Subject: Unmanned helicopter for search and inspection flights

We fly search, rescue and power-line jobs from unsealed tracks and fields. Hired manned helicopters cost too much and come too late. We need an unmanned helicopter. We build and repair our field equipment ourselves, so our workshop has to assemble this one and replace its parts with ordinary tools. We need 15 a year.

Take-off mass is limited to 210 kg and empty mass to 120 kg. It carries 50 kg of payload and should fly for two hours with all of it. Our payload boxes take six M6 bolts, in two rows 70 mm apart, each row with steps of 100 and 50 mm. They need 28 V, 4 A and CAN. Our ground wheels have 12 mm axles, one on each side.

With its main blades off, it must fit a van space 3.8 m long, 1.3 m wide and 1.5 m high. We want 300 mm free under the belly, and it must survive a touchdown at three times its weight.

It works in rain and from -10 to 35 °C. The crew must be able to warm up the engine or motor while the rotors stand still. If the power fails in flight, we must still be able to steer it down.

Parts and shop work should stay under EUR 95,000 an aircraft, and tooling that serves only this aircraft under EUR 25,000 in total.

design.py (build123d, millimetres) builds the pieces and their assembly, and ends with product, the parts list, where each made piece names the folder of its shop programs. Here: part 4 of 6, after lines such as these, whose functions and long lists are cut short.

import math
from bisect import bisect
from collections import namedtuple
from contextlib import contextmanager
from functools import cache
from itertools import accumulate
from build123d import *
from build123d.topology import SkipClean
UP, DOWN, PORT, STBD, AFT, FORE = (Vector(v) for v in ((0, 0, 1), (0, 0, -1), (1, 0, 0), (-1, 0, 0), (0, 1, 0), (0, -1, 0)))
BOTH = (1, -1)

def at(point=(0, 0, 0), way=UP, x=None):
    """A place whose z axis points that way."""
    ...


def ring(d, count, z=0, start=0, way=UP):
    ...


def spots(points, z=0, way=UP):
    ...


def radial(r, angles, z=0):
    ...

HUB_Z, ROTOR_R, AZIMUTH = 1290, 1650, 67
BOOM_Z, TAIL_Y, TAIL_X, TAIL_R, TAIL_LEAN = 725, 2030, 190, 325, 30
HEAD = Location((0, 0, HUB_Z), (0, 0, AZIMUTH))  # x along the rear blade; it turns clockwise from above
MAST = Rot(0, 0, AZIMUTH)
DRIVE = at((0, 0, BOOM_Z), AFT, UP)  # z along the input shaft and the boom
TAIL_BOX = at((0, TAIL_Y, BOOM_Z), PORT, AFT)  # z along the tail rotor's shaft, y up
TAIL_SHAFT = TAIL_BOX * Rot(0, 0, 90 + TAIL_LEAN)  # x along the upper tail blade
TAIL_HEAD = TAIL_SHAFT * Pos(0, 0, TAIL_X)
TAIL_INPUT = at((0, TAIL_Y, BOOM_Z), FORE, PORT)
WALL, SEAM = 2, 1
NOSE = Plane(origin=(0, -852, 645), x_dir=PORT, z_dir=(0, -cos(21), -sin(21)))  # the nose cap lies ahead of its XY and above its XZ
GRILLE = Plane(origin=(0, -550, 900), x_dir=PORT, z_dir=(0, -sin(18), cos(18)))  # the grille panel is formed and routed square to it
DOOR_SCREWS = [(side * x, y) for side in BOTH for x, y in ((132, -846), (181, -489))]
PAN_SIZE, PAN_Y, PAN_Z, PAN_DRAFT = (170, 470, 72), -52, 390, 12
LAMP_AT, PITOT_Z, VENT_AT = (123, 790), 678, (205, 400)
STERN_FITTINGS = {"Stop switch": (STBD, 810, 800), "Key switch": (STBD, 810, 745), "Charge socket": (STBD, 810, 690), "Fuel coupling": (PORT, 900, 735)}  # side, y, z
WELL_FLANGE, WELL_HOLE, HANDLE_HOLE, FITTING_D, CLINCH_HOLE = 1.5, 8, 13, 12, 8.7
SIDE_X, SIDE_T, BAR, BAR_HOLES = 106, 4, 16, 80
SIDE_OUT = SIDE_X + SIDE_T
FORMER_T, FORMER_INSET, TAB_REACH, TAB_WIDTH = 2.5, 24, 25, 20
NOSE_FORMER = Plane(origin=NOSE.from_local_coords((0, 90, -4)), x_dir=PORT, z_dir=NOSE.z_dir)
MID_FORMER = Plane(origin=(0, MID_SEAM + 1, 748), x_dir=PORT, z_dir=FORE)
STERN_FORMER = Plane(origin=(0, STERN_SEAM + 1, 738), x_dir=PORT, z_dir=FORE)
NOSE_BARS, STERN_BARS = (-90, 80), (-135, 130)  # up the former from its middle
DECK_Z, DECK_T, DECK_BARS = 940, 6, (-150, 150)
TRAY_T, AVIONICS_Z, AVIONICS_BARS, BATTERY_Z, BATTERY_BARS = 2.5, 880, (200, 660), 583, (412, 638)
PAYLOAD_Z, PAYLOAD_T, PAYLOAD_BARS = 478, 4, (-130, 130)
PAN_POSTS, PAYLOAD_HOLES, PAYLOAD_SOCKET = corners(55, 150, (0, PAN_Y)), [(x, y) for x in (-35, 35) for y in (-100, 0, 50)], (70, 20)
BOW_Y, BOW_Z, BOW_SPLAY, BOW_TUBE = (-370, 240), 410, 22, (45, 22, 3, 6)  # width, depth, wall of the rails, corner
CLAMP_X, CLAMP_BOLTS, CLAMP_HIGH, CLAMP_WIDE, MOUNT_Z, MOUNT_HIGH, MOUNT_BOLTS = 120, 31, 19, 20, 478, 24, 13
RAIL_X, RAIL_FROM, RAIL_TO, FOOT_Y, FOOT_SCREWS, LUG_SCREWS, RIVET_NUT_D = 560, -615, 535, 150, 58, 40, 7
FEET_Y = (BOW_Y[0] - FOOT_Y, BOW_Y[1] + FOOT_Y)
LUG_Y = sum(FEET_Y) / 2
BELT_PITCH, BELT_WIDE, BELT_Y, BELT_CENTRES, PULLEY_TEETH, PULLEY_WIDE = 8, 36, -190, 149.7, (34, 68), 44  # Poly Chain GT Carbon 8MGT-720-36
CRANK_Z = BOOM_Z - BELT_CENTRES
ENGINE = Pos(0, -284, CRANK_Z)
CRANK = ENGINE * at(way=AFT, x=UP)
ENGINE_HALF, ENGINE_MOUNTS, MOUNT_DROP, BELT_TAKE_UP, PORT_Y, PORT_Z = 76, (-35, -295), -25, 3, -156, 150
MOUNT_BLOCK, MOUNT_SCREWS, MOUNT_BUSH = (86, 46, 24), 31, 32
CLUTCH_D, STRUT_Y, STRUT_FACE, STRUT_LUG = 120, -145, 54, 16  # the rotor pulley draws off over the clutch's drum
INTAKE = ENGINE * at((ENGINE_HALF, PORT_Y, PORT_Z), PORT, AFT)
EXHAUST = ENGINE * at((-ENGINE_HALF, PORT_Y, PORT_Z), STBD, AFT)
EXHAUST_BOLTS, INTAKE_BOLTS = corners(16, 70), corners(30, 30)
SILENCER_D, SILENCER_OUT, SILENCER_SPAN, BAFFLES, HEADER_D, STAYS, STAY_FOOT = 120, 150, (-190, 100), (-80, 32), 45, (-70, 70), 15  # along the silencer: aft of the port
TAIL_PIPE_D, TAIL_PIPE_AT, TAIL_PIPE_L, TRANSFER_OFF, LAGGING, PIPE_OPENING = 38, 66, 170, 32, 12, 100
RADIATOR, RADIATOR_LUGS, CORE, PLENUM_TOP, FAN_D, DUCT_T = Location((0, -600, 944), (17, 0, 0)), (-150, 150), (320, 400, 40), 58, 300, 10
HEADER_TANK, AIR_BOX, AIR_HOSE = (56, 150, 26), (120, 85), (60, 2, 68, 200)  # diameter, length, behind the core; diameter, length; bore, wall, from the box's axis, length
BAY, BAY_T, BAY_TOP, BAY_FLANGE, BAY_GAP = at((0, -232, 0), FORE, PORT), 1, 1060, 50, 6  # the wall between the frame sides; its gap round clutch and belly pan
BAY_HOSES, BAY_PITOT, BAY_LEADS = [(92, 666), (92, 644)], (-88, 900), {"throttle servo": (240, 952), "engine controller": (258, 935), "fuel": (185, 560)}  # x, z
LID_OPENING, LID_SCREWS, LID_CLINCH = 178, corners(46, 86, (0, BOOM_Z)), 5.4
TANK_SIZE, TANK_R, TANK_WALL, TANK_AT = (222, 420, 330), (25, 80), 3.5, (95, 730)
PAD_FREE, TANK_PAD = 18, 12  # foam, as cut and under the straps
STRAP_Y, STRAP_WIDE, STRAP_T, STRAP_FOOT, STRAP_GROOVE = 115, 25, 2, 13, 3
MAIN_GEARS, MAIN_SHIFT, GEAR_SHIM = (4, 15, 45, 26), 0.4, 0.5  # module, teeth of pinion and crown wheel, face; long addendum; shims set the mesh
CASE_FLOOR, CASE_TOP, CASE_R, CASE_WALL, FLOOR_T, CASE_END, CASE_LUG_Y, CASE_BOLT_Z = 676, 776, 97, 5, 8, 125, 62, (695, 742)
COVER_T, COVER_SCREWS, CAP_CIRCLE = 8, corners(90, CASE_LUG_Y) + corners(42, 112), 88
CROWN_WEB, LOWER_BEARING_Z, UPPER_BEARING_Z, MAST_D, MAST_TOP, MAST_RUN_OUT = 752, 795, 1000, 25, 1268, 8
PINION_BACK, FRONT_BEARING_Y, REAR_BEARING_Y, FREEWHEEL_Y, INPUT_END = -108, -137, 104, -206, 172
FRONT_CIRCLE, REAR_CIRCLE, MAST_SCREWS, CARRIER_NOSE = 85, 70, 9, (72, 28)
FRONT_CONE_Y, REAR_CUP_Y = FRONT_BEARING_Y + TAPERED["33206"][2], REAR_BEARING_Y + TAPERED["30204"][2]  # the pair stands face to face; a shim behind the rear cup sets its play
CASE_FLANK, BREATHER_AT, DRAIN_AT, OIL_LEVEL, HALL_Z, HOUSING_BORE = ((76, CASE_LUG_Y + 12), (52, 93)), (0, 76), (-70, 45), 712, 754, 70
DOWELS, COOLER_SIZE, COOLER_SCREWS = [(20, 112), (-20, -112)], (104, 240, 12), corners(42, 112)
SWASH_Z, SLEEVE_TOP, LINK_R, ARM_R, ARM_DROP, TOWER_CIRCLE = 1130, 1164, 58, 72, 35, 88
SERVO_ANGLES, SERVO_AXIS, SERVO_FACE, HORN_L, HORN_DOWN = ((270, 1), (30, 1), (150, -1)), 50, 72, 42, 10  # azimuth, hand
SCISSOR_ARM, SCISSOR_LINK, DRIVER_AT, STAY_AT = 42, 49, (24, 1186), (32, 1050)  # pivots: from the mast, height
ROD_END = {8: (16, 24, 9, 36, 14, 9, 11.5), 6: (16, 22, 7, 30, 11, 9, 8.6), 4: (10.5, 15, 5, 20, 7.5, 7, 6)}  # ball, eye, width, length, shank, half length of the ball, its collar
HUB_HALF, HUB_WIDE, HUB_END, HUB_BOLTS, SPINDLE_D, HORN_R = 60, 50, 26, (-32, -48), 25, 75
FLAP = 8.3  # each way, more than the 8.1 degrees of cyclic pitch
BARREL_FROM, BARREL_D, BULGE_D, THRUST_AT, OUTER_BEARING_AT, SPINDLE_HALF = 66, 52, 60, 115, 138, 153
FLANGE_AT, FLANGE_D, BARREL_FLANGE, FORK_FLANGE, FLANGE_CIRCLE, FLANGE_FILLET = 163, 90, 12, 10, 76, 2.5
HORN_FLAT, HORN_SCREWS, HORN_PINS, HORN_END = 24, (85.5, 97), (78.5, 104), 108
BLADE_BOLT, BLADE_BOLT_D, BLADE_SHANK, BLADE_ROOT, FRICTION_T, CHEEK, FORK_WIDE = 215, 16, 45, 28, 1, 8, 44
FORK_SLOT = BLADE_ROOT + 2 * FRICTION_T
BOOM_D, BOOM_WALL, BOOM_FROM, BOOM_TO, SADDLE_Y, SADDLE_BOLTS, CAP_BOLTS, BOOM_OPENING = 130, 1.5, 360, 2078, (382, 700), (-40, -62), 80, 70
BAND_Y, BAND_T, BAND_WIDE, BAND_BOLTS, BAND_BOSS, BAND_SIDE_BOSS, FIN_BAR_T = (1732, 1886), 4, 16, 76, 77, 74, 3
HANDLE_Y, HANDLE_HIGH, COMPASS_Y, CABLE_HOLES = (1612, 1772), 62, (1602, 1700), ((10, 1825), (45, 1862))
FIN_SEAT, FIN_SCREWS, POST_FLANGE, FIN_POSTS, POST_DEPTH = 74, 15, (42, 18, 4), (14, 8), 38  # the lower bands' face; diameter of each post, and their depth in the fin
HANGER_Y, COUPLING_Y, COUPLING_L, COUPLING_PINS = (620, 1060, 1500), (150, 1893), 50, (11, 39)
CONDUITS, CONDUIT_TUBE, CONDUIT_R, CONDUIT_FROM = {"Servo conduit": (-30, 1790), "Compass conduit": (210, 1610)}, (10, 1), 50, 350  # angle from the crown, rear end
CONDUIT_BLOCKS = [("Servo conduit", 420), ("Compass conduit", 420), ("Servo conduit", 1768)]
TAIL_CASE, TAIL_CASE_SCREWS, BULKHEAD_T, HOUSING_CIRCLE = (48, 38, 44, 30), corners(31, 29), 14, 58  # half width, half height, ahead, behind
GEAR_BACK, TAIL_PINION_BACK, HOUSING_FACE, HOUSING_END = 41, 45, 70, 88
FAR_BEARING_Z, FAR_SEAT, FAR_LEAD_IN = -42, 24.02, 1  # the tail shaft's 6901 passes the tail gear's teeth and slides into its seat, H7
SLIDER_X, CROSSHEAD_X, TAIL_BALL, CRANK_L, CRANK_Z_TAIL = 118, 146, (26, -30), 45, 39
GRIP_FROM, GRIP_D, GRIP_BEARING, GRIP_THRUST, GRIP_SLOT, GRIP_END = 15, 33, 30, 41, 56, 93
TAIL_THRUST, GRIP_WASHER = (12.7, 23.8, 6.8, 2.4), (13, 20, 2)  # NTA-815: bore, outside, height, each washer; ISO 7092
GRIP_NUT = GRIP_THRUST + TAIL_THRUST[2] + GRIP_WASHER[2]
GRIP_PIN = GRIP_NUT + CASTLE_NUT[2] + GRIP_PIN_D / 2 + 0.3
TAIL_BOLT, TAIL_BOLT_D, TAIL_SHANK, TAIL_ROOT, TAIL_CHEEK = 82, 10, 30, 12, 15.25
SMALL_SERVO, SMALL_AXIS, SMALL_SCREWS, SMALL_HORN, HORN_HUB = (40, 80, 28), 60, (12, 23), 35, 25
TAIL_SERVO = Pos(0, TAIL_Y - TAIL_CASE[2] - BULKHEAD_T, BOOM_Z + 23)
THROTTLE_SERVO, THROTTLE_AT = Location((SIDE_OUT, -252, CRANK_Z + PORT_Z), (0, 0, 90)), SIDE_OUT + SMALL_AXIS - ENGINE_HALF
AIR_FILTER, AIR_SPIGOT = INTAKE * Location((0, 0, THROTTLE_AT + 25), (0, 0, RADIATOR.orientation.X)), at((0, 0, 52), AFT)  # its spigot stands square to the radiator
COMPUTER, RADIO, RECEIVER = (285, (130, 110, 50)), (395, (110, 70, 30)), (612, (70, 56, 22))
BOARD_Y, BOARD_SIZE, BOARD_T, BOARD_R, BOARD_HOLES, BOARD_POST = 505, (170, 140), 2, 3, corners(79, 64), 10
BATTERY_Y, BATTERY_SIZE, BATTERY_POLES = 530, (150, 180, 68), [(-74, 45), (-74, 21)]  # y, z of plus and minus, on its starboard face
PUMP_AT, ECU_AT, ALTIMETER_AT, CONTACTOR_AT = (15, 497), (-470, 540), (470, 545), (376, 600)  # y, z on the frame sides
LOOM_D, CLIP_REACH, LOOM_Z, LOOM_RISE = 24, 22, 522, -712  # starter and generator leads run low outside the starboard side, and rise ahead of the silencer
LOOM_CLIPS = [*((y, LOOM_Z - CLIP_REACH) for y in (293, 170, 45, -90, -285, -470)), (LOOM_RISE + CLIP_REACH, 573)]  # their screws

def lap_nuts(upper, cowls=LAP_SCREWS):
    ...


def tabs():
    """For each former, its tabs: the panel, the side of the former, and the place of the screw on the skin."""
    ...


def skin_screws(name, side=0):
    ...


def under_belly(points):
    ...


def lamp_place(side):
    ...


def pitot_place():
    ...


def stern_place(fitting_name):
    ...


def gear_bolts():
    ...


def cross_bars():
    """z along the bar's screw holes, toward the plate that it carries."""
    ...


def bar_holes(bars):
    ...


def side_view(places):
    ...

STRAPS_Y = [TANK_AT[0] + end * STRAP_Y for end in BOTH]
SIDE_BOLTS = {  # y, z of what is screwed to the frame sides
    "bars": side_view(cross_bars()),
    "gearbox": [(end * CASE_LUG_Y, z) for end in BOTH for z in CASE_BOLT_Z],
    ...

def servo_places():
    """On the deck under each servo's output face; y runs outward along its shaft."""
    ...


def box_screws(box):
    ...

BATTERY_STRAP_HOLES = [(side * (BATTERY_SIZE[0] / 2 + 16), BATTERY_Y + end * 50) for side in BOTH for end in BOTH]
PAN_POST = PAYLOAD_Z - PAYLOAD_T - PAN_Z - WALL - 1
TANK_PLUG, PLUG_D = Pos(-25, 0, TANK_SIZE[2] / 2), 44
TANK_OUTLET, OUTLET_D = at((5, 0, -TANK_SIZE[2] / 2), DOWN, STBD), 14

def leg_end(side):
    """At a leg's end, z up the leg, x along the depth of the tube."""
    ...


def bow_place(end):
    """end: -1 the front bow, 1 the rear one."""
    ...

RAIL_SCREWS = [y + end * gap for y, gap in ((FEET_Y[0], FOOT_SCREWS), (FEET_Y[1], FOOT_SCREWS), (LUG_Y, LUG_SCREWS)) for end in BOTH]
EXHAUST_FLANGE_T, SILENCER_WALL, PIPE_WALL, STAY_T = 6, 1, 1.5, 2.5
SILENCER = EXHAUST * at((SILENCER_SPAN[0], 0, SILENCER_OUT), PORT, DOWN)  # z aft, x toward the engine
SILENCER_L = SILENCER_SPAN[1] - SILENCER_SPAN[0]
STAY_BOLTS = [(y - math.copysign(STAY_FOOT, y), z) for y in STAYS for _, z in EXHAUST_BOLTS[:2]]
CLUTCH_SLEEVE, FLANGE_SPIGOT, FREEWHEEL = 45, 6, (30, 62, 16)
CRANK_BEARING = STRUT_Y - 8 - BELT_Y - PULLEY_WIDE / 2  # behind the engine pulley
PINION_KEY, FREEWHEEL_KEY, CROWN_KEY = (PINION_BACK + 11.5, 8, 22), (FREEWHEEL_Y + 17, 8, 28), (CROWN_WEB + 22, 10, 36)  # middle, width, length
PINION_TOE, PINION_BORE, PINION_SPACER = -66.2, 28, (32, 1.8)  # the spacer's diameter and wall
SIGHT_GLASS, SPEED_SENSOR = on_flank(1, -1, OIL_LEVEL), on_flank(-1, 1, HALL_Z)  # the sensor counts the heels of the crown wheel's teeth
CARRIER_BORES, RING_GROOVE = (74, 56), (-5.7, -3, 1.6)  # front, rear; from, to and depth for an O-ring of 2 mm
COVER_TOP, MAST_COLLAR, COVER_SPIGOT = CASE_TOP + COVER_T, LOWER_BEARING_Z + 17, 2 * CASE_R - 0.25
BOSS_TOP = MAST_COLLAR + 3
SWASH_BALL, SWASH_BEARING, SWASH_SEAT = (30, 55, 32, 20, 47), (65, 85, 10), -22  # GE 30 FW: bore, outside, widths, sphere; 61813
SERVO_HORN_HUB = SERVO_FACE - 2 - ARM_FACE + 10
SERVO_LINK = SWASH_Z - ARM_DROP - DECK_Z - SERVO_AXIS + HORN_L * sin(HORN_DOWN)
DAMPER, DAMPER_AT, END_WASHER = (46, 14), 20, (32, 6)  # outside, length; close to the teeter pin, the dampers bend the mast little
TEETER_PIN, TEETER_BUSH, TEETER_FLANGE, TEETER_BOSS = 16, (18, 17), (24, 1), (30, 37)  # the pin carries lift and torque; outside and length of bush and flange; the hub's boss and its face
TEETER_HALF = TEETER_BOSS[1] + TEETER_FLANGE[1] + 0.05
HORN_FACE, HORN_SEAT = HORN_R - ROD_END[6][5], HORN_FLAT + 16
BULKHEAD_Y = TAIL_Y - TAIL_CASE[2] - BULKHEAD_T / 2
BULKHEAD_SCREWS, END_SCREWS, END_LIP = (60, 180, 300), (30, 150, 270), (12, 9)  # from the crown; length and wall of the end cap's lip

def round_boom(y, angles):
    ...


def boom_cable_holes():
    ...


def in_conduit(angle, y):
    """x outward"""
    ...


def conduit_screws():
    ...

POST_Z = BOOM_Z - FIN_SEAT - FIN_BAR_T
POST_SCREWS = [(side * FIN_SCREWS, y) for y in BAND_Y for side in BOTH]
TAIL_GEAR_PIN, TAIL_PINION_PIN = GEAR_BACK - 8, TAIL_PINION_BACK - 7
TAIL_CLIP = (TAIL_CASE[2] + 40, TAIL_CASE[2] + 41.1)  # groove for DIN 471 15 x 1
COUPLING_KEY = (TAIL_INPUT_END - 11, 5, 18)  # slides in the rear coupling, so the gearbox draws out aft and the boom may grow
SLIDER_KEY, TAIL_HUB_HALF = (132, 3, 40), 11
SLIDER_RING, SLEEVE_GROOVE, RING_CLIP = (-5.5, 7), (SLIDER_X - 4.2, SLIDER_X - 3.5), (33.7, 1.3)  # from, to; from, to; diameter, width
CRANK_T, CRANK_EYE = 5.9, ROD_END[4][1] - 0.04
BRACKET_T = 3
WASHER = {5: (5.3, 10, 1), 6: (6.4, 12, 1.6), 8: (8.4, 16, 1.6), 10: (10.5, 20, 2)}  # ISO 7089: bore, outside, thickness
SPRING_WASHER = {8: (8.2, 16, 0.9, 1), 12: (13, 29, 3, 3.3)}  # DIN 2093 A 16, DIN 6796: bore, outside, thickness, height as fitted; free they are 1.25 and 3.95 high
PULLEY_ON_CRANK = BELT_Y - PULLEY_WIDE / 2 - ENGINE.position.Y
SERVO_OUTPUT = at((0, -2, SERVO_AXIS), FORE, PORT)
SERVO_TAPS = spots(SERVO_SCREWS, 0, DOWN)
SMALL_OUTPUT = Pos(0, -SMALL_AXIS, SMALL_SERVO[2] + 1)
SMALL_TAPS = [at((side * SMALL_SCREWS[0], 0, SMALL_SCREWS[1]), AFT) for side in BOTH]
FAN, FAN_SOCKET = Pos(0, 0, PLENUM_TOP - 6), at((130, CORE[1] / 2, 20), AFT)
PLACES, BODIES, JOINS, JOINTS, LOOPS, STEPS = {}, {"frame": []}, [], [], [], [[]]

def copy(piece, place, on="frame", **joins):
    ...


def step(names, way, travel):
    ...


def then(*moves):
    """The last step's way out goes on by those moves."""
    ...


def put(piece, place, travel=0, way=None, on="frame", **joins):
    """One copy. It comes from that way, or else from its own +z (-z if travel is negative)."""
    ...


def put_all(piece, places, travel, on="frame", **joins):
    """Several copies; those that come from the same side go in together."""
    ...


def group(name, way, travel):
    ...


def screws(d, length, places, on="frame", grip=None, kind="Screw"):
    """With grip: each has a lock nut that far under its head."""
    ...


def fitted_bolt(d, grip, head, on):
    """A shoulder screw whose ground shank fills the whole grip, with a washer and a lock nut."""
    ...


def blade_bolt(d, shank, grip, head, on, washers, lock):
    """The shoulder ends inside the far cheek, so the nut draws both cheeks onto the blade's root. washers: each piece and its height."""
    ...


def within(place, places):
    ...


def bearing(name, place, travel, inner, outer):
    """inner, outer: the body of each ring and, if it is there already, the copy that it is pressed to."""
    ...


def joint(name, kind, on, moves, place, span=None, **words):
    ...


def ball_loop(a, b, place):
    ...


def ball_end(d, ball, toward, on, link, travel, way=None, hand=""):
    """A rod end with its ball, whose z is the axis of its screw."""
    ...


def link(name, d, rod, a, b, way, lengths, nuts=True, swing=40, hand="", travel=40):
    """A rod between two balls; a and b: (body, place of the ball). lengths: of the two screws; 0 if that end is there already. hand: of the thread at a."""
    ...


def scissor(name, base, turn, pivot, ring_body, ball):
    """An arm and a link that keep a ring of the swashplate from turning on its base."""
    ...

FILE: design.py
def on_sides(name, x=SIDE_OUT, sides=BOTH):
    return [at((side * x, y, z), PORT * side) for side in sides for y, z in SIDE_BOLTS[name]]


def servo(name, piece, place, output, travel, way):
    step([copy(piece, place), copy(piece + " output", output, name)], way, travel)
    joint_place[name] = output


def fit_horn(piece, place, body, hub, length):
    put(piece, place, 20, on=body)
    put("Horn washer", place * Pos(0, 0, hub), 3, on=body)
    screws(4, length, [place * Pos(0, 0, hub + 1.6)], body)


def fitting(piece, place, wall=WALL):
    """A threaded barrel through the skin, with a sealing washer and a nut behind it."""
    put(piece, place * Pos(0, 0, 0.1), 28)
    put("Sealing washer M12", place * Pos(0, 0, -wall - 1.25), -26)  # squeezed from 1.5
    put("Fitting nut", place * Location((0, 0, -wall - 1.25), (180, 0, 0)), 26)


def skin_fix(places):
    screws(4, 16, places, kind="Skin screw")


joint_place = {}
BARS = cross_bars()
DECK_BAR_PLACES = BARS[4:6]


def build_frame():
    put("Frame side", at((-SIDE_OUT, 0, 0), PORT, AFT))
    put("Radar altimeter", at((-SIDE_X, *ALTIMETER_AT), PORT, AFT), 20)
    screws(4, 12, on_sides("altimeter", sides=[-1]))
    put("Battery contactor", at((-SIDE_OUT, *CONTACTOR_AT), STBD, AFT), 20)
    screws(5, 12, [at((-SIDE_X, y, z), PORT) for y, z in SIDE_BOLTS["contactor"]])
    bars = [bar for bar in BARS if bar not in DECK_BAR_PLACES]
    step([copy("Cross bar", bar) for bar in bars], PORT, 20)
    with group("port side", PORT, 40):
        put("Frame side", at((SIDE_X, 0, 0), PORT, AFT))
        put("Fuel pump", at((SIDE_OUT, *PUMP_AT), PORT, AFT), 20)
        put("Engine controller", at((SIDE_OUT, *ECU_AT), PORT, AFT), 20)
        output = THROTTLE_SERVO * SMALL_OUTPUT * Rot(0, 0, 90)
        servo("throttle servo", "Small servo", THROTTLE_SERVO, output, 20, PORT)
        fit_horn("Small horn", output, "throttle servo", HORN_HUB, 25)
        for name, d in (("pump", 5), ("ecu", 5), ("throttle", 4)):
            screws(d, 12, [at((SIDE_X, y, z), STBD) for y, z in SIDE_BOLTS[name]])
    screws(6, 16, [at((side * SIDE_OUT, y, z), PORT * side) for side in BOTH for y, z in side_view(bars)])
    put_all("Gear mount", [Pos(side * CLAMP_X, y, MOUNT_Z) for side in BOTH for y in BOW_Y], -30)
    screws(8, 35, on_sides("gear", 2 * CLAMP_X - SIDE_OUT), grip=2 * (CLAMP_X - SIDE_OUT) + SIDE_T)
    step([copy("Boom saddle", at((0, y, BOOM_Z), FORE, PORT)) for y in SADDLE_Y], UP, 320)
    screws(8, 16, on_sides("saddles"))
    with group("payload bay", DOWN, 40):
        put("Payload plate", Pos(0, 0, PAYLOAD_Z - PAYLOAD_T))
        fitting("Payload socket", at((*PAYLOAD_SOCKET, PAYLOAD_Z - PAYLOAD_T), DOWN), PAYLOAD_T)
        put_all("Pan post", spots(PAN_POSTS, PAYLOAD_Z - PAYLOAD_T - PAN_POST), -10)
        screws(5, 16, spots(PAN_POSTS, PAYLOAD_Z))
    screws(6, 20, spots(bar_holes(PAYLOAD_BARS), PAYLOAD_Z - PAYLOAD_T, DOWN))
    with group("battery tray", UP, 380):
        tray_name = put("Battery tray", Pos(0, 0, BATTERY_Z))
        put_all("Clinch nut M6", spots(BATTERY_STRAP_HOLES, BATTERY_Z, DOWN), 6, press=tray_name)
    screws(6, 16, spots(bar_holes(BATTERY_BARS), BATTERY_Z + TRAY_T))


def fit_battery():
    """It slides in and out through the port frame side"""
    top = BATTERY_Z + TRAY_T
    with group("battery", PORT, 220):
        put("Battery", Pos(0, BATTERY_Y, top))
        for _, y in BATTERY_STRAP_HOLES[:2]:
            put("Battery strap", at((0, y, top), FORE, PORT), 80, UP)
    screws(6, 12, spots(BATTERY_STRAP_HOLES, top + 1.5))


def fit_belt_and_bay_wall():
    """The belt hangs on the rotor pulley before the engine comes. To change it, take off struts, belt flange and lid, and draw the rotor pulley forward"""
    put("Belt", CRANK * Pos(0, 0, PULLEY_ON_CRANK + PULLEY_WIDE / 2), -60)
    with group("bay wall", UP, 580):
        wall = put("Bay wall", BAY)
        put_all("Clinch nut M4", within(BAY, spots(LID_SCREWS, 0, DOWN)), 6, press=wall)
        put("Pulley lid", BAY * Pos(0, 0, BAY_T), 10)
        screws(4, 10, within(BAY, spots(LID_SCREWS, 2 * BAY_T)))
        put_all("Hose grommet", within(BAY, spots(BAY_HOSES, BAY_T)), 8, press=wall)
        put("Grommet", BAY * Pos(*BAY_PITOT, BAY_T), 8, press=wall)


def fit_struts():
    flange, yoke = CRANK * Pos(0, 0, PULLEY_ON_CRANK + PULLEY_WIDE), CRANK * Pos(0, 0, STRUT_Y - ENGINE.position.Y)
    with group("crank bearing", AFT, 40):
        holder = put("Strut yoke", yoke)
        rings = bearing("6206", flange * Pos(0, 0, CRANK_BEARING), 25, ("crank",), ("frame",))
        put("Circlip 62", yoke * Pos(0, 0, 8), 10, snap=holder)
        put("Belt flange", flange, -30, on="crank", press=rings[0])
    then(STBD * 220)
    put("Shaft washer", yoke * Pos(0, 0, 8), 10, on="crank")
    screws(10, 60, [yoke * Pos(0, 0, 13)], "crank")
    for side in BOTH:
        ends = [("frame", at((side * (STRUT_FACE + ROD_END[8][5]), STRUT_Y, z), PORT * side)) for z in (BOOM_Z, CRANK_Z)]
        link(f"strut at {side * STRUT_FACE}", 8, "Strut rod", *ends, PORT * side, (30, 30), hand=" left", travel=25)

def fit_engine():
    with group("power plant", FORE, 76):
        step([copy("Engine", ENGINE), crankshaft := copy("Crankshaft", CRANK, "crank")], UP, 0)
        put("Clutch", CRANK, 60, on="crank", press=crankshaft)  # drawn on a plain seat; it is pulled onto the crank's taper by a bolt
        put("Engine pulley", CRANK * Pos(0, 0, PULLEY_ON_CRANK), 60, on="crank")
        for side in BOTH:
            for y, z in SIDE_BOLTS["engine"]:
                with group(f"mount at {side * SIDE_X} {y:g}", PORT * side, 20):
                    place = at((side * (SIDE_X - MOUNT_BLOCK[2]), y, z), PORT * side, AFT)
                    put("Mount bush", place, -30, press=put("Engine mount", place))
    then(UP * 480)
    put_all("Washer M10", on_sides("engine", SIDE_X), 10)
    screws(10, 50, on_sides("engine", SIDE_X + WASHER[10][2]))
    fit_struts()
    put_all("Washer M8", on_sides("mounts"), 5)
    screws(8, 25, on_sides("mounts", SIDE_OUT + WASHER[8][2]))
    put_all("Loom clip", [at((-SIDE_OUT, y, z), STBD, UP if z < LOOM_Z else FORE) for y, z in LOOM_CLIPS], 10)
    screws(5, 16, on_sides("clips", SIDE_OUT + 2, [-1]), grip=SIDE_T + 2)
    spindle = Pos(0, PORT_Y + ENGINE.position.Y - THROTTLE_SERVO.position.Y, 0) * joint_place["throttle servo"]
    step([barrel := copy("Throttle body", INTAKE), copy("Throttle spindle", spindle, "throttle")], PORT, 60)
    screws(6, 20, within(INTAKE, spots(INTAKE_BOLTS, 8)))
    put("Air filter", AIR_FILTER, 30, clamp=barrel)
    fit_horn("Small horn", spindle, "throttle", HORN_HUB, 25)
    ball = Pos(SMALL_HORN, 0, HORN_HUB + ROD_END[4][5])
    joint("throttle servo", "hinge", "frame", "throttle servo", joint_place["throttle servo"], [-40, 40])
    joint("throttle", "hinge", "frame", "throttle", spindle, [-40, 40])
    link("throttle rod", 4, "Rod M4x160", ("throttle servo", joint_place["throttle servo"] * ball), ("throttle", spindle * ball), UP, (20, 20))
    with group("silencer", STBD, 80):
        shell = put("Silencer shell", SILENCER)
        front, rear = (SILENCER * Pos(0, 0, y - SILENCER_SPAN[0]) for y in BAFFLES)
        with group("baffles", AFT, 200):
            pipe = put("Transfer pipe", front * Pos(-TRANSFER_OFF, 0, -5))
            put("Front baffle", front, -10, weld=[pipe, shell])
            put("Rear baffle", rear, 10, weld=[pipe, shell])
        put("Silencer end", SILENCER * Pos(0, 0, 2), -10, weld=shell)
        put("Silencer end", SILENCER * Pos(0, 0, SILENCER_L - 2 - PIPE_WALL), 10, weld=shell)
        put("Tail pipe", EXHAUST * Pos(TAIL_PIPE_AT, 0, SILENCER_OUT + SILENCER_D / 2 - 6), 15, weld=shell)
        header = put("Header pipe", EXHAUST, -30, weld=shell)
        put("Exhaust flange", EXHAUST, -10, weld=header)
        for y in STAYS:
            put("Silencer stay", EXHAUST * at((y, 0, 0), (-y, 0, 0), UP), 60, PORT, weld=shell)
    screws(8, 20, within(EXHAUST, spots(EXHAUST_BOLTS, EXHAUST_FLANGE_T)))  # the engine's own port gaskets aren't drawn
    screws(8, 16, within(EXHAUST, spots(STAY_BOLTS, STAY_T)))
    STEPS[-1].append({"put": [copy("Lagging", EXHAUST, tie=shell)], "in_place": "wound"})
    joint("crank", "hinge", "frame", "crank", CRANK)


def shaft_key(piece, shaft, d, z, depth, body, seat, turn=0):
    return put(piece, shaft * Rot(0, 0, turn) * at((d / 2 - depth, 0, z), PORT, UP), depth + 2, on=body, press=seat)


def fit_gearbox():
    front, rear = (at((0, end * CASE_END, BOOM_Z), AFT * end, UP) for end in (-1, 1))
    with group("main gearbox", UP, 330):
        case = put("Gear case", Location())
        put_all("Pin 6x18", spots(DOWELS, CASE_TOP - 10), 14, press=case)
        put("Oil cooler", Pos(0, 0, CASE_FLOOR), -10)  # on heat-conducting paste
        screws(6, 20, spots(COOLER_SCREWS, CASE_FLOOR - COOLER_SIZE[2], DOWN))
        put("Drain plug", at((*DRAIN_AT, CASE_FLOOR), DOWN), 10)
        with group("pinion shaft", FORE, 330):
            shaft = put("Input shaft", DRIVE, on="input")
            put("Pinion shim", DRIVE * Pos(0, 0, PINION_BACK - GEAR_SHIM), 290, on="input")
            for turn in (0, 180):
                shaft_key("Key 8x7x22", DRIVE, PINION_BORE, PINION_KEY[0], 4, "input", shaft, turn)
            put("Main pinion", at((0, 0, BOOM_Z), FORE, UP), -290, on="input", press=shaft)
            put("Pinion spacer", DRIVE * Pos(0, 0, PINION_TOE), 250, on="input")
            rings = bearing("33206", DRIVE * at((0, 0, FRONT_CONE_Y), DOWN), 100, ("input", shaft), ("frame",))
            with group("front carrier", FORE, 110):
                carrier = put("Front carrier", front, press=rings[1])
                put("O-ring 70x2", front * Pos(0, 0, sum(RING_GROOVE[:2]) / 2), -12, press=carrier)
        screws(6, 20, within(front, ring(FRONT_CIRCLE, 4, 9, 45)))
        put("Seal 38x52x7", front * Pos(0, 0, CARRIER_NOSE[1] - 7), 80, press=carrier)
        with group("rear bearing", AFT, 80):
            carrier = put("Rear carrier", rear)
            put("O-ring 52x2", rear * Pos(0, 0, sum(RING_GROOVE[:2]) / 2), -20, press=carrier)
            put("Bearing shim", DRIVE * Pos(0, 0, REAR_CUP_Y), -20)
            bearing("30204", DRIVE * Pos(0, 0, REAR_BEARING_Y), -20, ("input", shaft), ("frame", carrier))
            put("Seal 20x35x7", rear * Pos(0, 0, 2), 10, press=carrier)
        screws(6, 20, within(rear, ring(REAR_CIRCLE, 4, 9, 45)))
        put("Freewheel spacer", DRIVE * Pos(0, 0, FREEWHEEL_Y + 2 * FREEWHEEL[2]), -80, on="input")  # on sealant, as its bore dips into the oil
        shaft_key("Key 8x5x28", DRIVE, 30, FREEWHEEL_KEY[0], 3.1, "input", shaft)
        with group("freewheel pulley", FORE, 50):
            pulley = put("Rotor pulley", DRIVE * Pos(0, 0, BELT_Y - PULLEY_WIDE / 2), on="input")
            put("Key 6x4x28", DRIVE * at((FREEWHEEL[1] / 2 + 2, 0, BELT_Y), STBD, UP), 6, on="input", glue=pulley)
            for k in (1, 0):  # the sprags let the rotor run on when the engine stops; drawn locked
                put("Freewheel", DRIVE * Pos(0, 0, FREEWHEEL_Y + k * FREEWHEEL[2]), -50, on="input", press=pulley)
            put("Circlip 62", DRIVE * Location((0, 0, FREEWHEEL_Y - 2), (0, 0, 180)), -14, on="input", snap=pulley)
        put("Shaft washer", DRIVE * Pos(0, 0, FREEWHEEL_Y - 5), -20, on="input")
        screws(10, 25, [DRIVE * at((0, 0, FREEWHEEL_Y - 5), DOWN)], "input")
        with group("mast", UP, 40):
            cover = put("Gear cover", Location())
            rings = bearing("6207", Pos(0, 0, LOWER_BEARING_Z), 20, ("rotor",), ("frame", cover))
            mast = put("Mast", MAST, 70, on="rotor", press=rings[0])
            cap = put("Mast housing", Pos(0, 0, BOSS_TOP), 470)
            put("Seal 42x55x7", Pos(0, 0, BOSS_TOP), 470, press=cap)
            screws(6, 20, ring(CAP_CIRCLE, 6, BOSS_TOP + 10))
            put("Crown shim", Pos(0, 0, LOWER_BEARING_Z - GEAR_SHIM), -50, on="rotor")
            for turn in (0, 180):
                shaft_key("Key 10x8x36", MAST, 35, CROWN_KEY[0], 5, "rotor", mast, turn)
                then(DOWN * 45)
            put("Crown wheel", MAST * Pos(0, 0, BOOM_Z), -50, on="rotor", press=mast)
            put("Mast washer", MAST * Pos(0, 0, CROWN_WEB - 5), -10, on="rotor")
            screws(8, 20, within(MAST, spots([(0, end * MAST_SCREWS) for end in BOTH], CROWN_WEB - 5, DOWN)), "rotor", kind="Button screw")
            bearing("6206", Pos(0, 0, UPPER_BEARING_Z), 280, ("rotor", mast), ("frame",))
        screws(6, 20, spots(COVER_SCREWS, COVER_TOP))  # cover and housing lie above the oil, on flange sealant
        put("Breather", Pos(*BREATHER_AT, COVER_TOP), 12)
        put("Speed sensor", SPEED_SENSOR, 16)
        put("Sight glass", SIGHT_GLASS, 10)
    screws(8, 16, on_sides("gearbox"))
    joint("main rotor", "hinge", "frame", "rotor", Pos(0, 0, LOWER_BEARING_Z))
    joint("input shaft", "hinge", "frame", "input", DRIVE)


def fit_radiator():
    with group("radiator", Plane(RADIATOR).z_dir, 60):
        step([core := copy("Radiator", RADIATOR), copy("Fan", RADIATOR * FAN, "fan")], UP, 0)
        put("Duct floor", RADIATOR, -45, glue=core)
    screws(6, 16, on_sides("radiator"))
    put("Air hose", AIR_FILTER * AIR_SPIGOT * Pos(0, 0, AIR_HOSE[2]), AIR_HOSE[3] + 5, clamp="Air filter-1")
    joint("fan", "hinge", "frame", "fan", RADIATOR * FAN)


def tank_place(side):
    return Location((side * (SIDE_OUT + TANK_PAD - STRAP_GROOVE + TANK_SIZE[0] / 2), *TANK_AT), (0, 0, 90 - 90 * side))


def fit_formers_and_tanks():
    with group("nose former", NOSE_FORMER.z_dir, 60):
        nose = put("Nose former", NOSE_FORMER.location)
        put("Duct front", NOSE_FORMER.offset(-DUCT_T).location, -40, glue=nose)
    formers, halves = [nose, None, put("Stern former", STERN_FORMER.location, -40)], {}
    screws(6, 16, within(NOSE_FORMER.location, spots(bar_holes(NOSE_BARS), FORMER_T)) + within(STERN_FORMER.location, spots(bar_holes(STERN_BARS), 0, DOWN)))
    for side, hand in ((1, "port"), (-1, "starboard")):
        with group(f"mid former {hand}", PORT * side, 30):
            halves[side] = put(f"Mid former {hand}", MID_FORMER.location)
            put(f"Bay seal {hand}", MID_FORMER.offset(FORMER_T).location, 45, glue=halves[side])
    screws(6, 16, on_sides("former", SIDE_OUT + FORMER_T), grip=BAY_T + SIDE_T + FORMER_T)
    for holder, rows in zip(formers, tabs()):
        for _, _, place in rows:
            put("Well nut M4", place * Pos(0, 0, -WALL - WELL_FLANGE), 14, press=holder or halves[math.copysign(1, place.position.X)])
    for side, plate_name in ((1, "Frame side-2"), (-1, "Frame side-1")):
        put_all("Tank pad", [at((side * SIDE_OUT, y, TANK_AT[1]), PORT * side, UP) for y in STRAPS_Y], 20, glue=plate_name)
        place = tank_place(side)
        tank = put("Fuel tank", place, 200, PORT * side)
        put("Level plug" if side > 0 else "Vent plug", place * TANK_PLUG, TANK_SIZE[2], press=tank)  # its screw swells it in the tank's wall
        put("Tank outlet", place * TANK_OUTLET, 10, press=tank)
        for y in STRAPS_Y:
            strap = put("Tank strap", at((side * SIDE_OUT, y, TANK_AT[1]), AFT * side, UP), 250, PORT * side)
            JOINS.append([tank, strap, "rests"])  # the straps also draw it against the foam, which they squeeze by a third
    screws(6, 16, on_sides("straps", SIDE_OUT + STRAP_T), grip=SIDE_T + STRAP_T)
    then(PORT * 28, AFT * 200, DOWN * 140)  # the last nut comes in behind the payload plate


def fit_boom():
    face = TAIL_CASE[2]
    with group("stern", AFT, 280):
        put("Stern cone", Location())
        for name in STERN_FITTINGS:
            fitting(name, stern_place(name))
    skin_fix(skin_screws("stern"))
    with group("tail", AFT, 900):
        boom = put("Boom", DRIVE)
        with group("tail drive", AFT, 1950):
            tube_name = put("Tail drive shaft", DRIVE, on="input")
            rear = put("Rear coupling", DRIVE * Pos(0, 0, COUPLING_Y[1]), 30, on="input")
            put("Pin 5x40", Pos(0, COUPLING_Y[1] + COUPLING_PINS[0], BOOM_Z - 20), 42, on="input", press=[rear, tube_name])
            for y in reversed(HANGER_Y):
                with group(f"hanger at {y}", FORE, y - 150):
                    hanger = put("Shaft hanger", DRIVE * Pos(0, 0, y))
                    rings = bearing("6805", DRIVE * Pos(0, 0, y - 3.5), 12, ("input",), ("frame", hanger))
                    put("Hanger collar", DRIVE * Pos(0, 0, y), 16, on="input", press=rings[0], glue=tube_name)
                    put("Hanger ring", DRIVE * Pos(0, 0, y), 12, press=[hanger, boom])
            conduits = {name: put(name, in_conduit(angle, CONDUIT_FROM), -1200) for name, (angle, _) in CONDUITS.items()}
            for name, y in CONDUIT_BLOCKS:
                put("Conduit block", in_conduit(CONDUITS[name][0], y), 90 if y > HANGER_Y[0] else -90, glue=conduits[name])
            front = put("Front coupling", DRIVE * Pos(0, 0, COUPLING_Y[0]), -30, on="input")
            put("Pin 5x40", Pos(0, COUPLING_Y[0] + COUPLING_PINS[1], BOOM_Z - 20), 42, on="input", press=[front, tube_name])
        with group("tail gearbox", AFT, 200):
            bulkhead = put("Tail bulkhead", TAIL_INPUT)
            rings = bearing("6002", TAIL_INPUT * Pos(0, 0, GEAR_BACK), -12, ("input",), ("frame", bulkhead))
            with group("tail gear", AFT, 70):  # a tube through the bulkhead's empty bore backs the inner ring
                shaft = put("Tail input shaft", TAIL_INPUT, on="input", press=rings[0])
                gear = put("Tail gear", TAIL_INPUT, -30, on="input")
                put("Pin 4x30", TAIL_INPUT * at((0, -15, TAIL_GEAR_PIN), AFT), 32, on="input", press=[gear, shaft])
            put("Seal 15x26x7", TAIL_INPUT * Pos(0, 0, face + 23), 45, press=bulkhead)  # over a fitting sleeve, which keeps its lip off keyseat and groove
            bearing("6002", TAIL_INPUT * Pos(0, 0, face + 31), 36, ("input", shaft), ("frame", bulkhead))  # pressed on both rings, with shaft and bulkhead both backed
            put("Circlip 15", TAIL_INPUT * Pos(0, 0, TAIL_CLIP[0]), 30, on="input", snap=shaft)
            shaft_key("Key 5x5x18", TAIL_INPUT, 15, COUPLING_KEY[0], 3, "input", shaft)
            put("Tail case", TAIL_BOX, 40, AFT)  # packed with grease, and closed on flange sealant
            screws(5, 25, within(TAIL_INPUT, spots(TAIL_CASE_SCREWS, face + BULKHEAD_T)))
            output = TAIL_SERVO * SMALL_OUTPUT
            servo("tail servo", "Small servo", TAIL_SERVO, output, 30, UP)
            screws(4, 20, [TAIL_SERVO * p * Pos(0, 0, BULKHEAD_T) for p in SMALL_TAPS])
        screws(5, 12, round_boom(BULKHEAD_Y, BULKHEAD_SCREWS), kind="Skin screw")
    put("Pin 5x40", Pos(0, COUPLING_Y[0] + COUPLING_PINS[0], BOOM_Z - 20), 42, on="input", press=[front, "Input shaft-1"])
    screws(4, 8, conduit_screws(), kind="Skin screw")
    for y in SADDLE_Y:
        put("Boom cap", at((0, y, BOOM_Z), FORE, PORT), 80, UP, clamp=boom)
        screws(8, 35, spots([(side * CAP_BOLTS, y) for side in BOTH], BOOM_Z + 20))
    with group("tail output", PORT, 130):
        shaft = put("Tail shaft", TAIL_SHAFT, on="tail rotor")
        pinion = put("Tail pinion", TAIL_SHAFT, -90, on="tail rotor")
        put("Pin 4x30", TAIL_SHAFT * at((0, -15, TAIL_PINION_PIN), AFT), 32, on="tail rotor", press=[pinion, shaft])
        bearing("6901", TAIL_BOX * Pos(0, 0, FAR_BEARING_Z), -10, ("tail rotor", shaft), ("frame",))  # pressed on by its inner ring; the outer one is a push fit in the case
        rings = bearing("6002", TAIL_BOX * Pos(0, 0, HOUSING_FACE), 150, ("tail rotor", shaft), ("frame",))
        housing = put("Tail housing", TAIL_BOX, 175, press=rings[1])
        put("Seal 15x26x7", TAIL_BOX * Pos(0, 0, HOUSING_END - 7), 140, press=housing)
    put("Crank bracket", TAIL_BOX * Pos(0, 0, HOUSING_FACE), 30)
    bolts = within(TAIL_BOX, ring(HOUSING_CIRCLE, 4, HOUSING_FACE, 45))
    screws(4, 30, bolts[::3])
    screws(4, 35, [p * Pos(0, 0, BRACKET_T) for p in bolts[1:3]])
    put("Boom end", DRIVE * Pos(0, 0, BOOM_TO), 16)
    put_all("Tapping screw 2.9x9.5", round_boom(BOOM_TO - END_LIP[0] / 2, END_SCREWS), 12)
    put_all("Grommet", boom_cable_holes() + round_boom(sum(COMPASS_Y) / 2, [180]), 8, press=boom)
    step([copy("Boom band", at((0, y, BOOM_Z), FORE, PORT), clamp=boom) for y in BAND_Y], UP, 70)
    for piece, ys, way, lift, seat, d, length in (("Handle", HANDLE_Y, UP, 0, 6, 6, 20), ("Compass", COMPASS_Y, DOWN, WELL_FLANGE, 4, 4, 16)):
        feet = [round_boom(y, [90 - 90 * way.Z])[0] for y in ys]
        put_all(f"Well nut M{d}", feet, 18, press=boom)
        put(piece, at(Vector(0, sum(ys) / 2, BOOM_Z) + way * (BOOM_D / 2 + lift), way, PORT), 10)
        put_all(f"Screw M{d}x{length}", [p * Pos(0, 0, WELL_FLANGE + seat) for p in feet], 75)
    with group("fin", DOWN, 80):
        put("Fin bar", Pos(0, 0, POST_Z))
        step([copy("Fin band", at((0, y, BOOM_Z), AFT, PORT), clamp=boom) for y in BAND_Y], UP, 15)
        posts = [put(f"{end} fin post", at((0, y, POST_Z), DOWN, PORT), 10) for end, y in zip(("Front", "Rear"), BAND_Y)]
        screws(5, 16, spots(POST_SCREWS, POST_Z - POST_FLANGE[2], DOWN), kind="Skin screw")
        put("Fin", Location(), -65, glue=posts)
    screws(5, 25, spots([(side * BAND_BOLTS, y) for side in BOTH for y in BAND_Y], BOOM_Z + 8), grip=16)
    screws(5, 8, [DRIVE * p for y in BAND_Y for p in radial(BAND_SIDE_BOSS, range(45, 360, 90), y)], kind="Skin screw")  # fixing points for antennas
    joint("tail rotor", "hinge", "frame", "tail rotor", TAIL_BOX * Pos(0, 0, HOUSING_FACE))
    joint("tail servo", "hinge", "frame", "tail servo", output, [-8, 23])


def fit_tail_rotor():
    shaft_key("Key 3x3x40", TAIL_SHAFT, 15, SLIDER_KEY[0], 1.8, "tail rotor", "Tail shaft-1")
    with group("pitch slider", PORT, 110):
        sleeve = put("Slider sleeve", TAIL_SHAFT, on="slider")
        put("Crosshead", TAIL_SHAFT * Pos(0, 0, CROSSHEAD_X), 12, on="slider", press=sleeve)
        with group("slider ring", STBD, 18):
            outer = put("Slider ring", TAIL_BOX * Pos(0, 0, SLIDER_X), on="slider ring")
            bearing("61804", TAIL_BOX * Pos(0, 0, SLIDER_X - 3.5), 14, ("slider", sleeve), ("slider ring", outer))
            put("Spiral ring 32", TAIL_BOX * Pos(0, 0, SLIDER_X + 3.5), 8, on="slider ring", snap=outer)
        put("Spiral ring 20", TAIL_SHAFT * Pos(0, 0, SLEEVE_GROOVE[1] - 0.6), -8, on="slider", snap=sleeve)
    crank = at((SLIDER_X, TAIL_Y - CRANK_L, BOOM_Z + CRANK_Z_TAIL), UP, AFT)
    ball = crank * Pos(CRANK_L, 0, 0)
    with group("bellcrank", UP, 20):
        lever = put("Bellcrank", crank, on="bellcrank")
        step([copy("Crank ball seat", ball, "bellcrank", press=lever), copy("Crank ball", ball, "slider ring")], UP, 15)
    screws(4, 20, [ball * Pos(0, 0, ROD_END[4][5])], "slider ring")
    put("Crank sleeve", crank * Pos(0, 0, -3), 10)
    put("Washer M5", crank * Pos(0, 0, 3), 5)
    screws(5, 20, [crank * Pos(0, 0, 3 + WASHER[5][2])], grip=WASHER[5][2] + 6 + BRACKET_T)
    fit_horn("Small horn", joint_place["tail servo"], "tail servo", HORN_HUB, 25)
    joint("tail collective", "slide", "tail rotor", "slider", TAIL_BOX * Pos(0, 0, CROSSHEAD_X - 10), [-5.2, 11.3])
    joint("slider bearing", "hinge", "slider", "slider ring", TAIL_BOX * Pos(0, 0, SLIDER_X))
    joint("bellcrank", "hinge", "frame", "bellcrank", crank, [-15, 7])
    ball_loop("bellcrank", "slider ring", ball)
    link("tail pushrod", 4, "Rod M4x65", ("tail servo", joint_place["tail servo"] * Pos(SMALL_HORN, 0, HORN_HUB + ROD_END[4][5])),
         ("bellcrank", crank * Pos(0, CRANK_L, CRANK_T / 2 + ROD_END[4][5])), UP, (20, 20))
    hub = put("Tail hub", TAIL_HEAD * at(way=PORT, x=UP), 40, PORT, on="tail rotor")
    put("Pin 4x26", TAIL_HEAD * at((0, -13, 0), AFT), 28, on="tail rotor", press=[hub, "Tail shaft-1"])
    put("Washer M10", TAIL_HEAD * Pos(0, 0, TAIL_HUB_HALF), 15, on="tail rotor")
    put("Lock nut M10", TAIL_HEAD * Pos(0, 0, TAIL_HUB_HALF + 2), 15, on="tail rotor")
    for k in (1, 2):
        blade, body = TAIL_HEAD * Rot(0, 0, 180 * (k - 1)), f"tail grip {k}"
        span = blade * at(way=PORT, x=AFT)
        with group(body, Plane(span).z_dir, 52):
            grip = put("Tail grip", span, on=body)
            for name, z in (("6801", GRIP_BEARING), ("6901", GRIP_FROM)):
                bearing(name, span * Pos(0, 0, z), -24, ("tail rotor", hub), (body, grip))  # a push fit on the hub
        step([copy("Tail thrust seat", span * Pos(0, 0, GRIP_THRUST), body), copy("Tail thrust race", span * Pos(0, 0, GRIP_THRUST), "tail rotor")], Plane(span).z_dir, 56)
        put("Grip washer", span * Pos(0, 0, GRIP_NUT - GRIP_WASHER[2]), 50, on="tail rotor")
        put("Castle nut M12", span * Location((0, 0, GRIP_NUT), (0, 0, 30)), 45, on="tail rotor")  # sets the grip's end play
        put("Spring pin", span * at((0, 0, GRIP_PIN), PORT), 26, on="tail rotor", press=hub)
        with group(f"tail blade {k}", Plane(span).z_dir, 35):
            spar = put("Tail blade", blade * Pos(TAIL_BOLT, 0, 0), on=body)
            put("Tail afterbody", blade * Pos(TAIL_BOLT, 0, 0), 15, on=body, glue=spar)
        blade_bolt(TAIL_BOLT_D, TAIL_SHANK, 2 * TAIL_CHEEK, blade * Pos(TAIL_BOLT, 0, TAIL_CHEEK), body,  # 1 kN: the blade holds 8 N m
                   [("Washer M8", WASHER[8][2]), ("Spring washer M8", SPRING_WASHER[8][3])], "Tail blade nut")
        put("Ball spacer", blade * at((TAIL_BALL[0], -GRIP_D / 2, 0), FORE), 5, on=body)
        joint(f"tail pitch {k}", "hinge", "tail rotor", body, blade * at((GRIP_THRUST, 0, 0), STBD), [-10, 22])
        ends = [(on, blade * at((*TAIL_BALL, z), FORE)) for on, z in ((body, 0), ("slider", CROSSHEAD_X - TAIL_X))]
        link(f"tail link {k}", 4, "Rod M4x20", *ends, Plane(ends[0][1]).z_dir, (30, 20), False, 20)


def fit_avionics():
    top = AVIONICS_Z + TRAY_T
    with group("avionics", UP, 40):
        tray_name = put("Avionics tray", Pos(0, 0, AVIONICS_Z))
        put_all("Board post", spots([(x, y + BOARD_Y) for x, y in BOARD_HOLES], AVIONICS_Z), -12, press=tray_name)
        put("Power board", Pos(0, BOARD_Y, AVIONICS_Z + BOARD_POST), 10)
        screws(3, 6, spots([(x, y + BOARD_Y) for x, y in BOARD_HOLES], AVIONICS_Z + BOARD_POST + BOARD_T))
        for piece, box in (("Flight computer", COMPUTER), ("Radio", RADIO), ("Satellite receiver", RECEIVER)):
            put_all("Well nut M4", spots(box_screws(box), top), 14, press=tray_name)
            put(piece, Pos(0, box[0], top + WELL_FLANGE), 10)
            screws(4, 16, spots(box_screws(box), top + WELL_FLANGE + 3))
    screws(6, 16, spots(bar_holes(AVIONICS_BARS), top))


def pitch_link_ends(k):
    blade = HEAD * Rot(0, 0, 180 * (k - 1))
    return (f"grip {k}", blade * at((0, -HORN_R, 0), FORE)), ("turning ring", blade * at((0, -LINK_R, SWASH_Z - HUB_Z), FORE))

def fit_swashplate():
    swash = Pos(0, 0, SWASH_Z)
    with group("servo deck", UP, 350):
        put("Servo deck", Pos(0, 0, DECK_Z - DECK_T))
        put("Guide tower", Location(), 22, press="Bearing 6206 outer-1")  # the ring stands free of the shoulder, so that the lower bearing takes the lift
        screws(6, 16, ring(TOWER_CIRCLE, 6, DECK_Z - DECK_T, way=DOWN))
        for k, (place, (_, hand)) in enumerate(zip(servo_places(), SERVO_ANGLES), 1):
            output = place * SERVO_OUTPUT * Rot(0, 0, -HORN_DOWN if hand > 0 else 180 + HORN_DOWN)
            with group(f"servo {k}", UP, 20):
                servo(f"servo {k}", "Servo", place, output, 0, UP)
                fit_horn("Servo horn", output, f"servo {k}", SERVO_HORN_HUB, 10)
            screws(5, 16, [place * p * Pos(0, 0, DECK_T) for p in SERVO_TAPS])
            joint(f"servo {k}", "hinge", "frame", f"servo {k}", output if hand > 0 else output * Rot(180, 0, 0), [-24, 44])
        put_all("Cross bar", DECK_BAR_PLACES, -10)
        screws(6, 20, spots(bar_holes(DECK_BARS), DECK_Z))
    screws(6, 16, [at((side * SIDE_OUT, y, z), PORT * side) for side in BOTH for y, z in side_view(DECK_BAR_PLACES)])
    stay = Location((0, 0, STAY_AT[1]), (0, 0, 90))
    put("Stay clamp", stay, 230, clamp="Guide tower-1")
    put("Dog screw", stay * at((0, 16 - 2.5, 0), AFT), 14)
    screws(5, 20, [stay * at((-16 - 9.5, 10, 0), AFT)])
    with group("swashplate", UP, 190):
        fixed = put("Fixed ring", swash, on="fixed ring")
        step([copy("Swash ball seat", swash, "fixed ring", press=fixed), copy("Swash ball", swash, "swash ball")], UP, 35)
        put("Spiral ring 55", swash * Pos(0, 0, SWASH_BALL[3] / 2), 10, on="fixed ring", snap=fixed)
        with group("turning ring", UP, 45):
            turning = put("Turning ring", swash * MAST, on="turning ring")
            bearing("61813", swash * Pos(0, 0, SWASH_SEAT), -18, ("fixed ring", fixed), ("turning ring", turning))
            put("Spiral ring 85", swash * Pos(0, 0, SWASH_SEAT - 3), -8, on="turning ring", snap=turning)
        put("Spiral ring 65", swash * Pos(0, 0, SWASH_SEAT + 10), 30, on="fixed ring", snap=fixed)
    joint("collective", "slide", "frame", "swash ball", swash, [-3, 17])
    joint("cyclic", "ball", "swash ball", "fixed ring", swash, {"tilt": [-10.5, 10.5], "lean": [-10.5, 10.5], "turn": [-5, 5]})
    joint("swash bearing", "hinge", "fixed ring", "turning ring", swash * Pos(0, 0, SWASH_SEAT + 5))
    for k, (a, _) in enumerate(SERVO_ANGLES, 1):
        top = radial(ARM_R, [a], SWASH_Z - ARM_DROP)[0]
        link(f"servo rod {k}", 6, "Servo rod", (f"servo {k}", Pos(0, 0, -SERVO_LINK) * top), ("fixed ring", top), Plane(top).z_dir, (30, 30), swing=50)
    scissor("stay", "frame", 90, STAY_AT, "fixed ring", radial(ARM_R, [90], SWASH_Z - ARM_DROP)[0])
    driver = MAST * Pos(0, 0, DRIVER_AT[1])
    put("Driver clamp", driver, 100, on="rotor", clamp="Mast-1")
    put("Dog screw", driver * at((0, MAST_D / 2 - 2.5, 0), AFT), 14, on="rotor")
    screws(5, 20, [driver * at((-MAST_D / 2 - 9.5, 10, 0), AFT)], "rotor")
    scissor("driver", "rotor", AZIMUTH, DRIVER_AT, "turning ring", radial(LINK_R, [AZIMUTH], SWASH_Z)[0])
    for k in (1, 2):
        (_, top), (body, ball) = pitch_link_ends(k)
        ball_end(6, ball, top.position, body, f"pitch link {k}", 40, Plane(ball).z_dir)
        screws(6, 30, [ball * Pos(0, 0, ROD_END[6][5])], body)


def fit_skin():
    with group("belly", DOWN, 300):
        belly = put("Belly", Location())
        fitting("Vent outlet", under_belly([VENT_AT])[0], WALL + 0.2)  # the belly is drawn less thin here
        put_all("Well nut M4", under_belly(DOOR_SCREWS) + lap_nuts(False), 14, press=belly)
        put("Chin door", Location(), 20, DOWN)
        skin_fix([p * Pos(0, 0, WALL + WELL_FLANGE) for p in under_belly(DOOR_SCREWS)])
    skin_fix(skin_screws("belly"))
    put_all("Sealing washer M5", spots(PAN_POSTS, PAN_Z + WALL), -5)
    put("Belly pan", Pos(0, 0, PAN_Z), -90)
    screws(5, 16, spots(PAN_POSTS, PAN_Z, DOWN), kind="Skin screw")
    for piece, place, cowl, travel in (("Top panel", Location(), "rear", 450), ("Grille panel", GRILLE.location, "front", 350)):
        holder = put(piece, place, travel)
        put_all("Well nut M4", lap_nuts(True, [cowl]), 14, press=holder)
    skin_fix(skin_screws("top") + skin_screws("grille"))
    with group("nose", NOSE.z_dir, 200):
        put("Nose cap", NOSE.location)
        fitting("Pitot port", pitot_place())
    skin_fix(skin_screws("nose"))
    for side, hand in ((1, "port"), (-1, "starboard")):
        with group(f"front cowl {hand}", PORT * side, 220):
            cowl = put(f"Front cowl {hand}", Location())
            rim = put(f"Hatch rim {hand}", Location(), 110, STBD * side, glue=cowl)
            put(f"Hatch {hand}", Location(), 110, PORT * side, glue=rim)  # here the whole cowl comes off
        with group(f"rear cowl {hand}", PORT * side, 250):
            put(f"Rear cowl {hand}", Location())
            fitting(f"Lamp {hand}", lamp_place(side))
        skin_fix(skin_screws("front", side) + skin_screws("rear", side))


def fit_landing_gear():
    put_all("Gear spacer", spots(gear_bolts(), BOW_Z + CLAMP_HIGH), -55)
    for end, y in zip((-1, 1), BOW_Y):
        with group(f"bow at {y}", DOWN, 20):
            bow_name = put("Landing bow", bow_place(end))
            for side, hand in ((1, "port"), (-1, "starboard")):
                place = Location((-end * side * RAIL_X, FEET_Y[end > 0], BOW_TUBE[1]), (0, 0, 90 + 90 * end))
                put(f"Foot {hand}", place, 60, -Plane(bow_place(end) * leg_end(side)).z_dir, glue=bow_name)
            for way in (UP, DOWN):
                step([copy("Bow clamp", at((side * CLAMP_X, y, BOW_Z), PORT * way.Z, AFT)) for side in BOTH], way, 15)
    screws(8, 100, spots(gear_bolts(), BOW_Z - CLAMP_HIGH, DOWN))
    for side in BOTH:
        middle = Pos(side * RAIL_X, 0, BOW_TUBE[1] / 2)
        with group(f"rail at {side * RAIL_X}", DOWN, 20):
            rail = put("Foot rail", middle)
            put_all("Rivet nut", spots([(side * RAIL_X, y) for y in RAIL_SCREWS], BOW_TUBE[1]), 14, crimp=rail)
            put_all("Rail tip", [middle * at((0, y, 0), way, UP) for y, way in ((RAIL_FROM, FORE), (RAIL_TO, AFT))], 22, glue=rail)
            put("Wheel lug", Pos(side * RAIL_X, LUG_Y, BOW_TUBE[1]), 10)
            screws(5, 20, spots([(side * RAIL_X, y) for y in RAIL_SCREWS[4:]], BOW_TUBE[1] + 9))
        screws(5, 16, spots([(side * RAIL_X, y) for y in RAIL_SCREWS[:4]], BOW_TUBE[1] + 5))


def fit_head():
    with group("rotor head", UP, 50):
        hub = put("Hub", HEAD, on="rotor")
        spindle = put("Spindle", HEAD * at(way=PORT, x=DOWN), 220, on="spindle")
        put("Teeter pin", HEAD * at(way=AFT), 2 * TEETER_HALF + 2, on="spindle", press=spindle)
        for end in (HEAD * at(way=AFT), HEAD * at(way=FORE)):
            put("Teeter bush", end * Pos(0, 0, TEETER_BOSS[1]), 20, on="rotor", press=hub)
            put("Teeter washer", end * Pos(0, 0, TEETER_HALF), 5, on="spindle")
            screws(8, 20, [end * Pos(0, 0, TEETER_HALF + 2)], "spindle", kind="Button screw")
        joint("flap", "hinge", "rotor", "spindle", HEAD * at(way=AFT), [-FLAP, FLAP], holds_by=["Damper-1", spindle])
        for k in (1, 2):
            blade, body = HEAD * Rot(0, 0, 180 * (k - 1)), f"grip {k}"
            span = blade * at(way=PORT, x=AFT)
            put("Damper", span * Pos(0, 0, DAMPER_AT), 140, on="rotor", press=hub)
            put("Grip shim", span * Pos(0, 0, DAMPER_AT + DAMPER[1]), 125, on="spindle")
            with group(body, Plane(span).z_dir, 95):
                barrel = put("Grip barrel", span, on=body)
                bearing("6905", span * Pos(0, 0, BARREL_FROM), -12, ("spindle", spindle), (body, barrel))  # both are a push fit on the spindle
                horn_name = put("Pitch horn", blade, 25, -Plane(blade).y_dir, on=body)
                screws(6, 25, [blade * at((x, -HORN_SEAT, 0), FORE) for x in HORN_SCREWS], body)
                put_all("Pin 4x20", [blade * at((x, 6 - HORN_FLAT, 0), FORE) for x in HORN_PINS], 26, body, press=[barrel, horn_name])
            step([copy("Thrust seat", span * Pos(0, 0, THRUST_AT), body, press=barrel), copy("Thrust race", span * Pos(0, 0, THRUST_AT), "spindle")], Plane(span).z_dir, 55)
            put("Thrust sleeve", span, 50, on="spindle")
            bearing("6205", span * Pos(0, 0, OUTER_BEARING_AT), 30, ("spindle", spindle), (body, barrel))
            put("Spindle washer", span * Pos(0, 0, SPINDLE_HALF), 20, on="spindle")
            put("Screw M14x35", span * Pos(0, 0, SPINDLE_HALF + END_WASHER[1]), 50, on="spindle")
            put("Grip fork", span, 14, on=body)
            for place in within(span, ring(FLANGE_CIRCLE, 8, FLANGE_AT + FORK_FLANGE, 22.5)):
                put("Screw M6x35", place, 37, on=body)
                put("Full nut M6", place * at((0, 0, -FORK_FLANGE - BARREL_FLANGE), DOWN), 15, on=body)
            with group(f"blade {k}", Plane(span).z_dir, 65):
                spar = put("Main blade", blade * Pos(BLADE_BOLT, 0, 0), on=body)
                put("Main afterbody", blade * Pos(BLADE_BOLT, 0, 0), 30, on=body, glue=spar)
                put("Blade bush", blade * Pos(BLADE_BOLT, 0, 0), 30, on=body, press=spar)
                put_all("Friction washer", [blade * at((BLADE_BOLT, 0, side * BLADE_ROOT / 2), UP * side) for side in BOTH], 15, body, glue=spar)
            blade_bolt(BLADE_BOLT_D, BLADE_SHANK, FORK_SLOT + 2 * CHEEK, blade * Pos(BLADE_BOLT, 0, FORK_SLOT / 2 + CHEEK), body,  # 20 kN: the blade holds 200 N m
                       [("Spring washer M12", SPRING_WASHER[12][3])], "Lock nut M12")
            joint(f"pitch {k}", "hinge", "spindle", body, blade * at((THRUST_AT, 0, 0), STBD), [-10, 21])
    for z in HUB_BOLTS:
        fitted_bolt(8, HUB_WIDE, HEAD * at((0, -HUB_WIDE / 2, z), FORE), "rotor")
    for k in (1, 2):
        top, foot = pitch_link_ends(k)
        link(f"pitch link {k}", 6, "Pitch rod", top, foot, (top[1].position - foot[1].position).normalized(), (30, 0), swing=20, hand=" left")


def placed(piece, shape):
    return [shape.moved(place) for place in PLACES[piece]]


# ================================================================ the pieces
BLACK, WHITE, RED, SILVER = "#1b1b1e anodised aluminium", "#f1efec paint", "#c2112e paint", "#cfd1d4 paint"
MADE = [  # material, finish, pieces
    ("ASA", WHITE, "Nose cap, Belly, Stern cone"),
    ("ASA", RED, "Front cowl port, Front cowl starboard, Rear cowl port, Rear cowl starboard, Chin door, Belly pan"),
    ("ASA", "#b4b7bd paint", "Top panel, Grille panel"),
    ("ASA", "#d8dade paint", "Hatch port, Hatch starboard"),
    ("ASA", "black plastic", "Hatch rim port, Hatch rim starboard"),
    ("aluminium 7075-T6", "#2b2c31 paint", "Main blade"),
    ("cedar", "#2b2c31 paint", "Main afterbody"),
    ("aluminium 7075-T6", RED, "Tail blade"),
    ("cedar", RED, "Tail afterbody"),
    ("PA12", RED, "Fin"),
    ("PA12", WHITE, "Foot port, Foot starboard, Rail tip"),
    ("PA12", SILVER, "Boom end"),
    ("PA12", "black plastic", "Handle"),
    ("HDPE", "#e8e4d4 plastic", "Fuel tank"),
    ("foam", "black rubber", "Tank pad, Duct floor, Duct front, Bay seal port, Bay seal starboard"),
    ("acetal (POM)", "black plastic", "Shaft hanger"),
    ("FR4", "green plastic", "Power board"),
    ("alloy steel 42CrMo4", WHITE, "Landing bow"),
    ("aluminium 6061-T6", WHITE, "Foot rail, Wheel lug"),
    ("aluminium 6061-T6", SILVER, "Boom"),
    ("aluminium 6061-T6", "aluminium", "Frame side, Cross bar, Servo deck, Payload plate, Pan post, Gear mount, Gear spacer, Boom saddle, Boom cap, Gear case, Gear cover, "
                                       "Mast housing, Engine mount, Strut yoke, Front carrier, Rear carrier, Pinion spacer, Tail drive shaft, Hanger collar, Tail case, Tail bulkhead, "
                                       "Servo conduit, Compass conduit, Conduit block"),
    ("aluminium 6061-T6", BLACK, "Bow clamp, Boom band, Fin band, Fin bar, Tail housing"),
    ("aluminium 5052-H32", "aluminium", "Nose former, Stern former, Mid former port, Mid former starboard, Avionics tray, Battery tray, Bay wall, Pulley lid"),
    ("structural steel S355", "#1b1b1e paint", "Crank bracket"),
    ("aluminium 7075-T6", BLACK, "Hub, Grip barrel, Grip fork, Pitch horn, Guide tower, Fixed ring, Turning ring, Driver clamp, Stay clamp, Scissor arm, Scissor link, "
                                 "Servo horn, Small horn, Tail grip, Crosshead, Slider ring, Bellcrank, Front fin post, Rear fin post"),
    ("aluminium 7075-T6", "#1b1b1e hard anodised aluminium", "Engine pulley, Rotor pulley"),
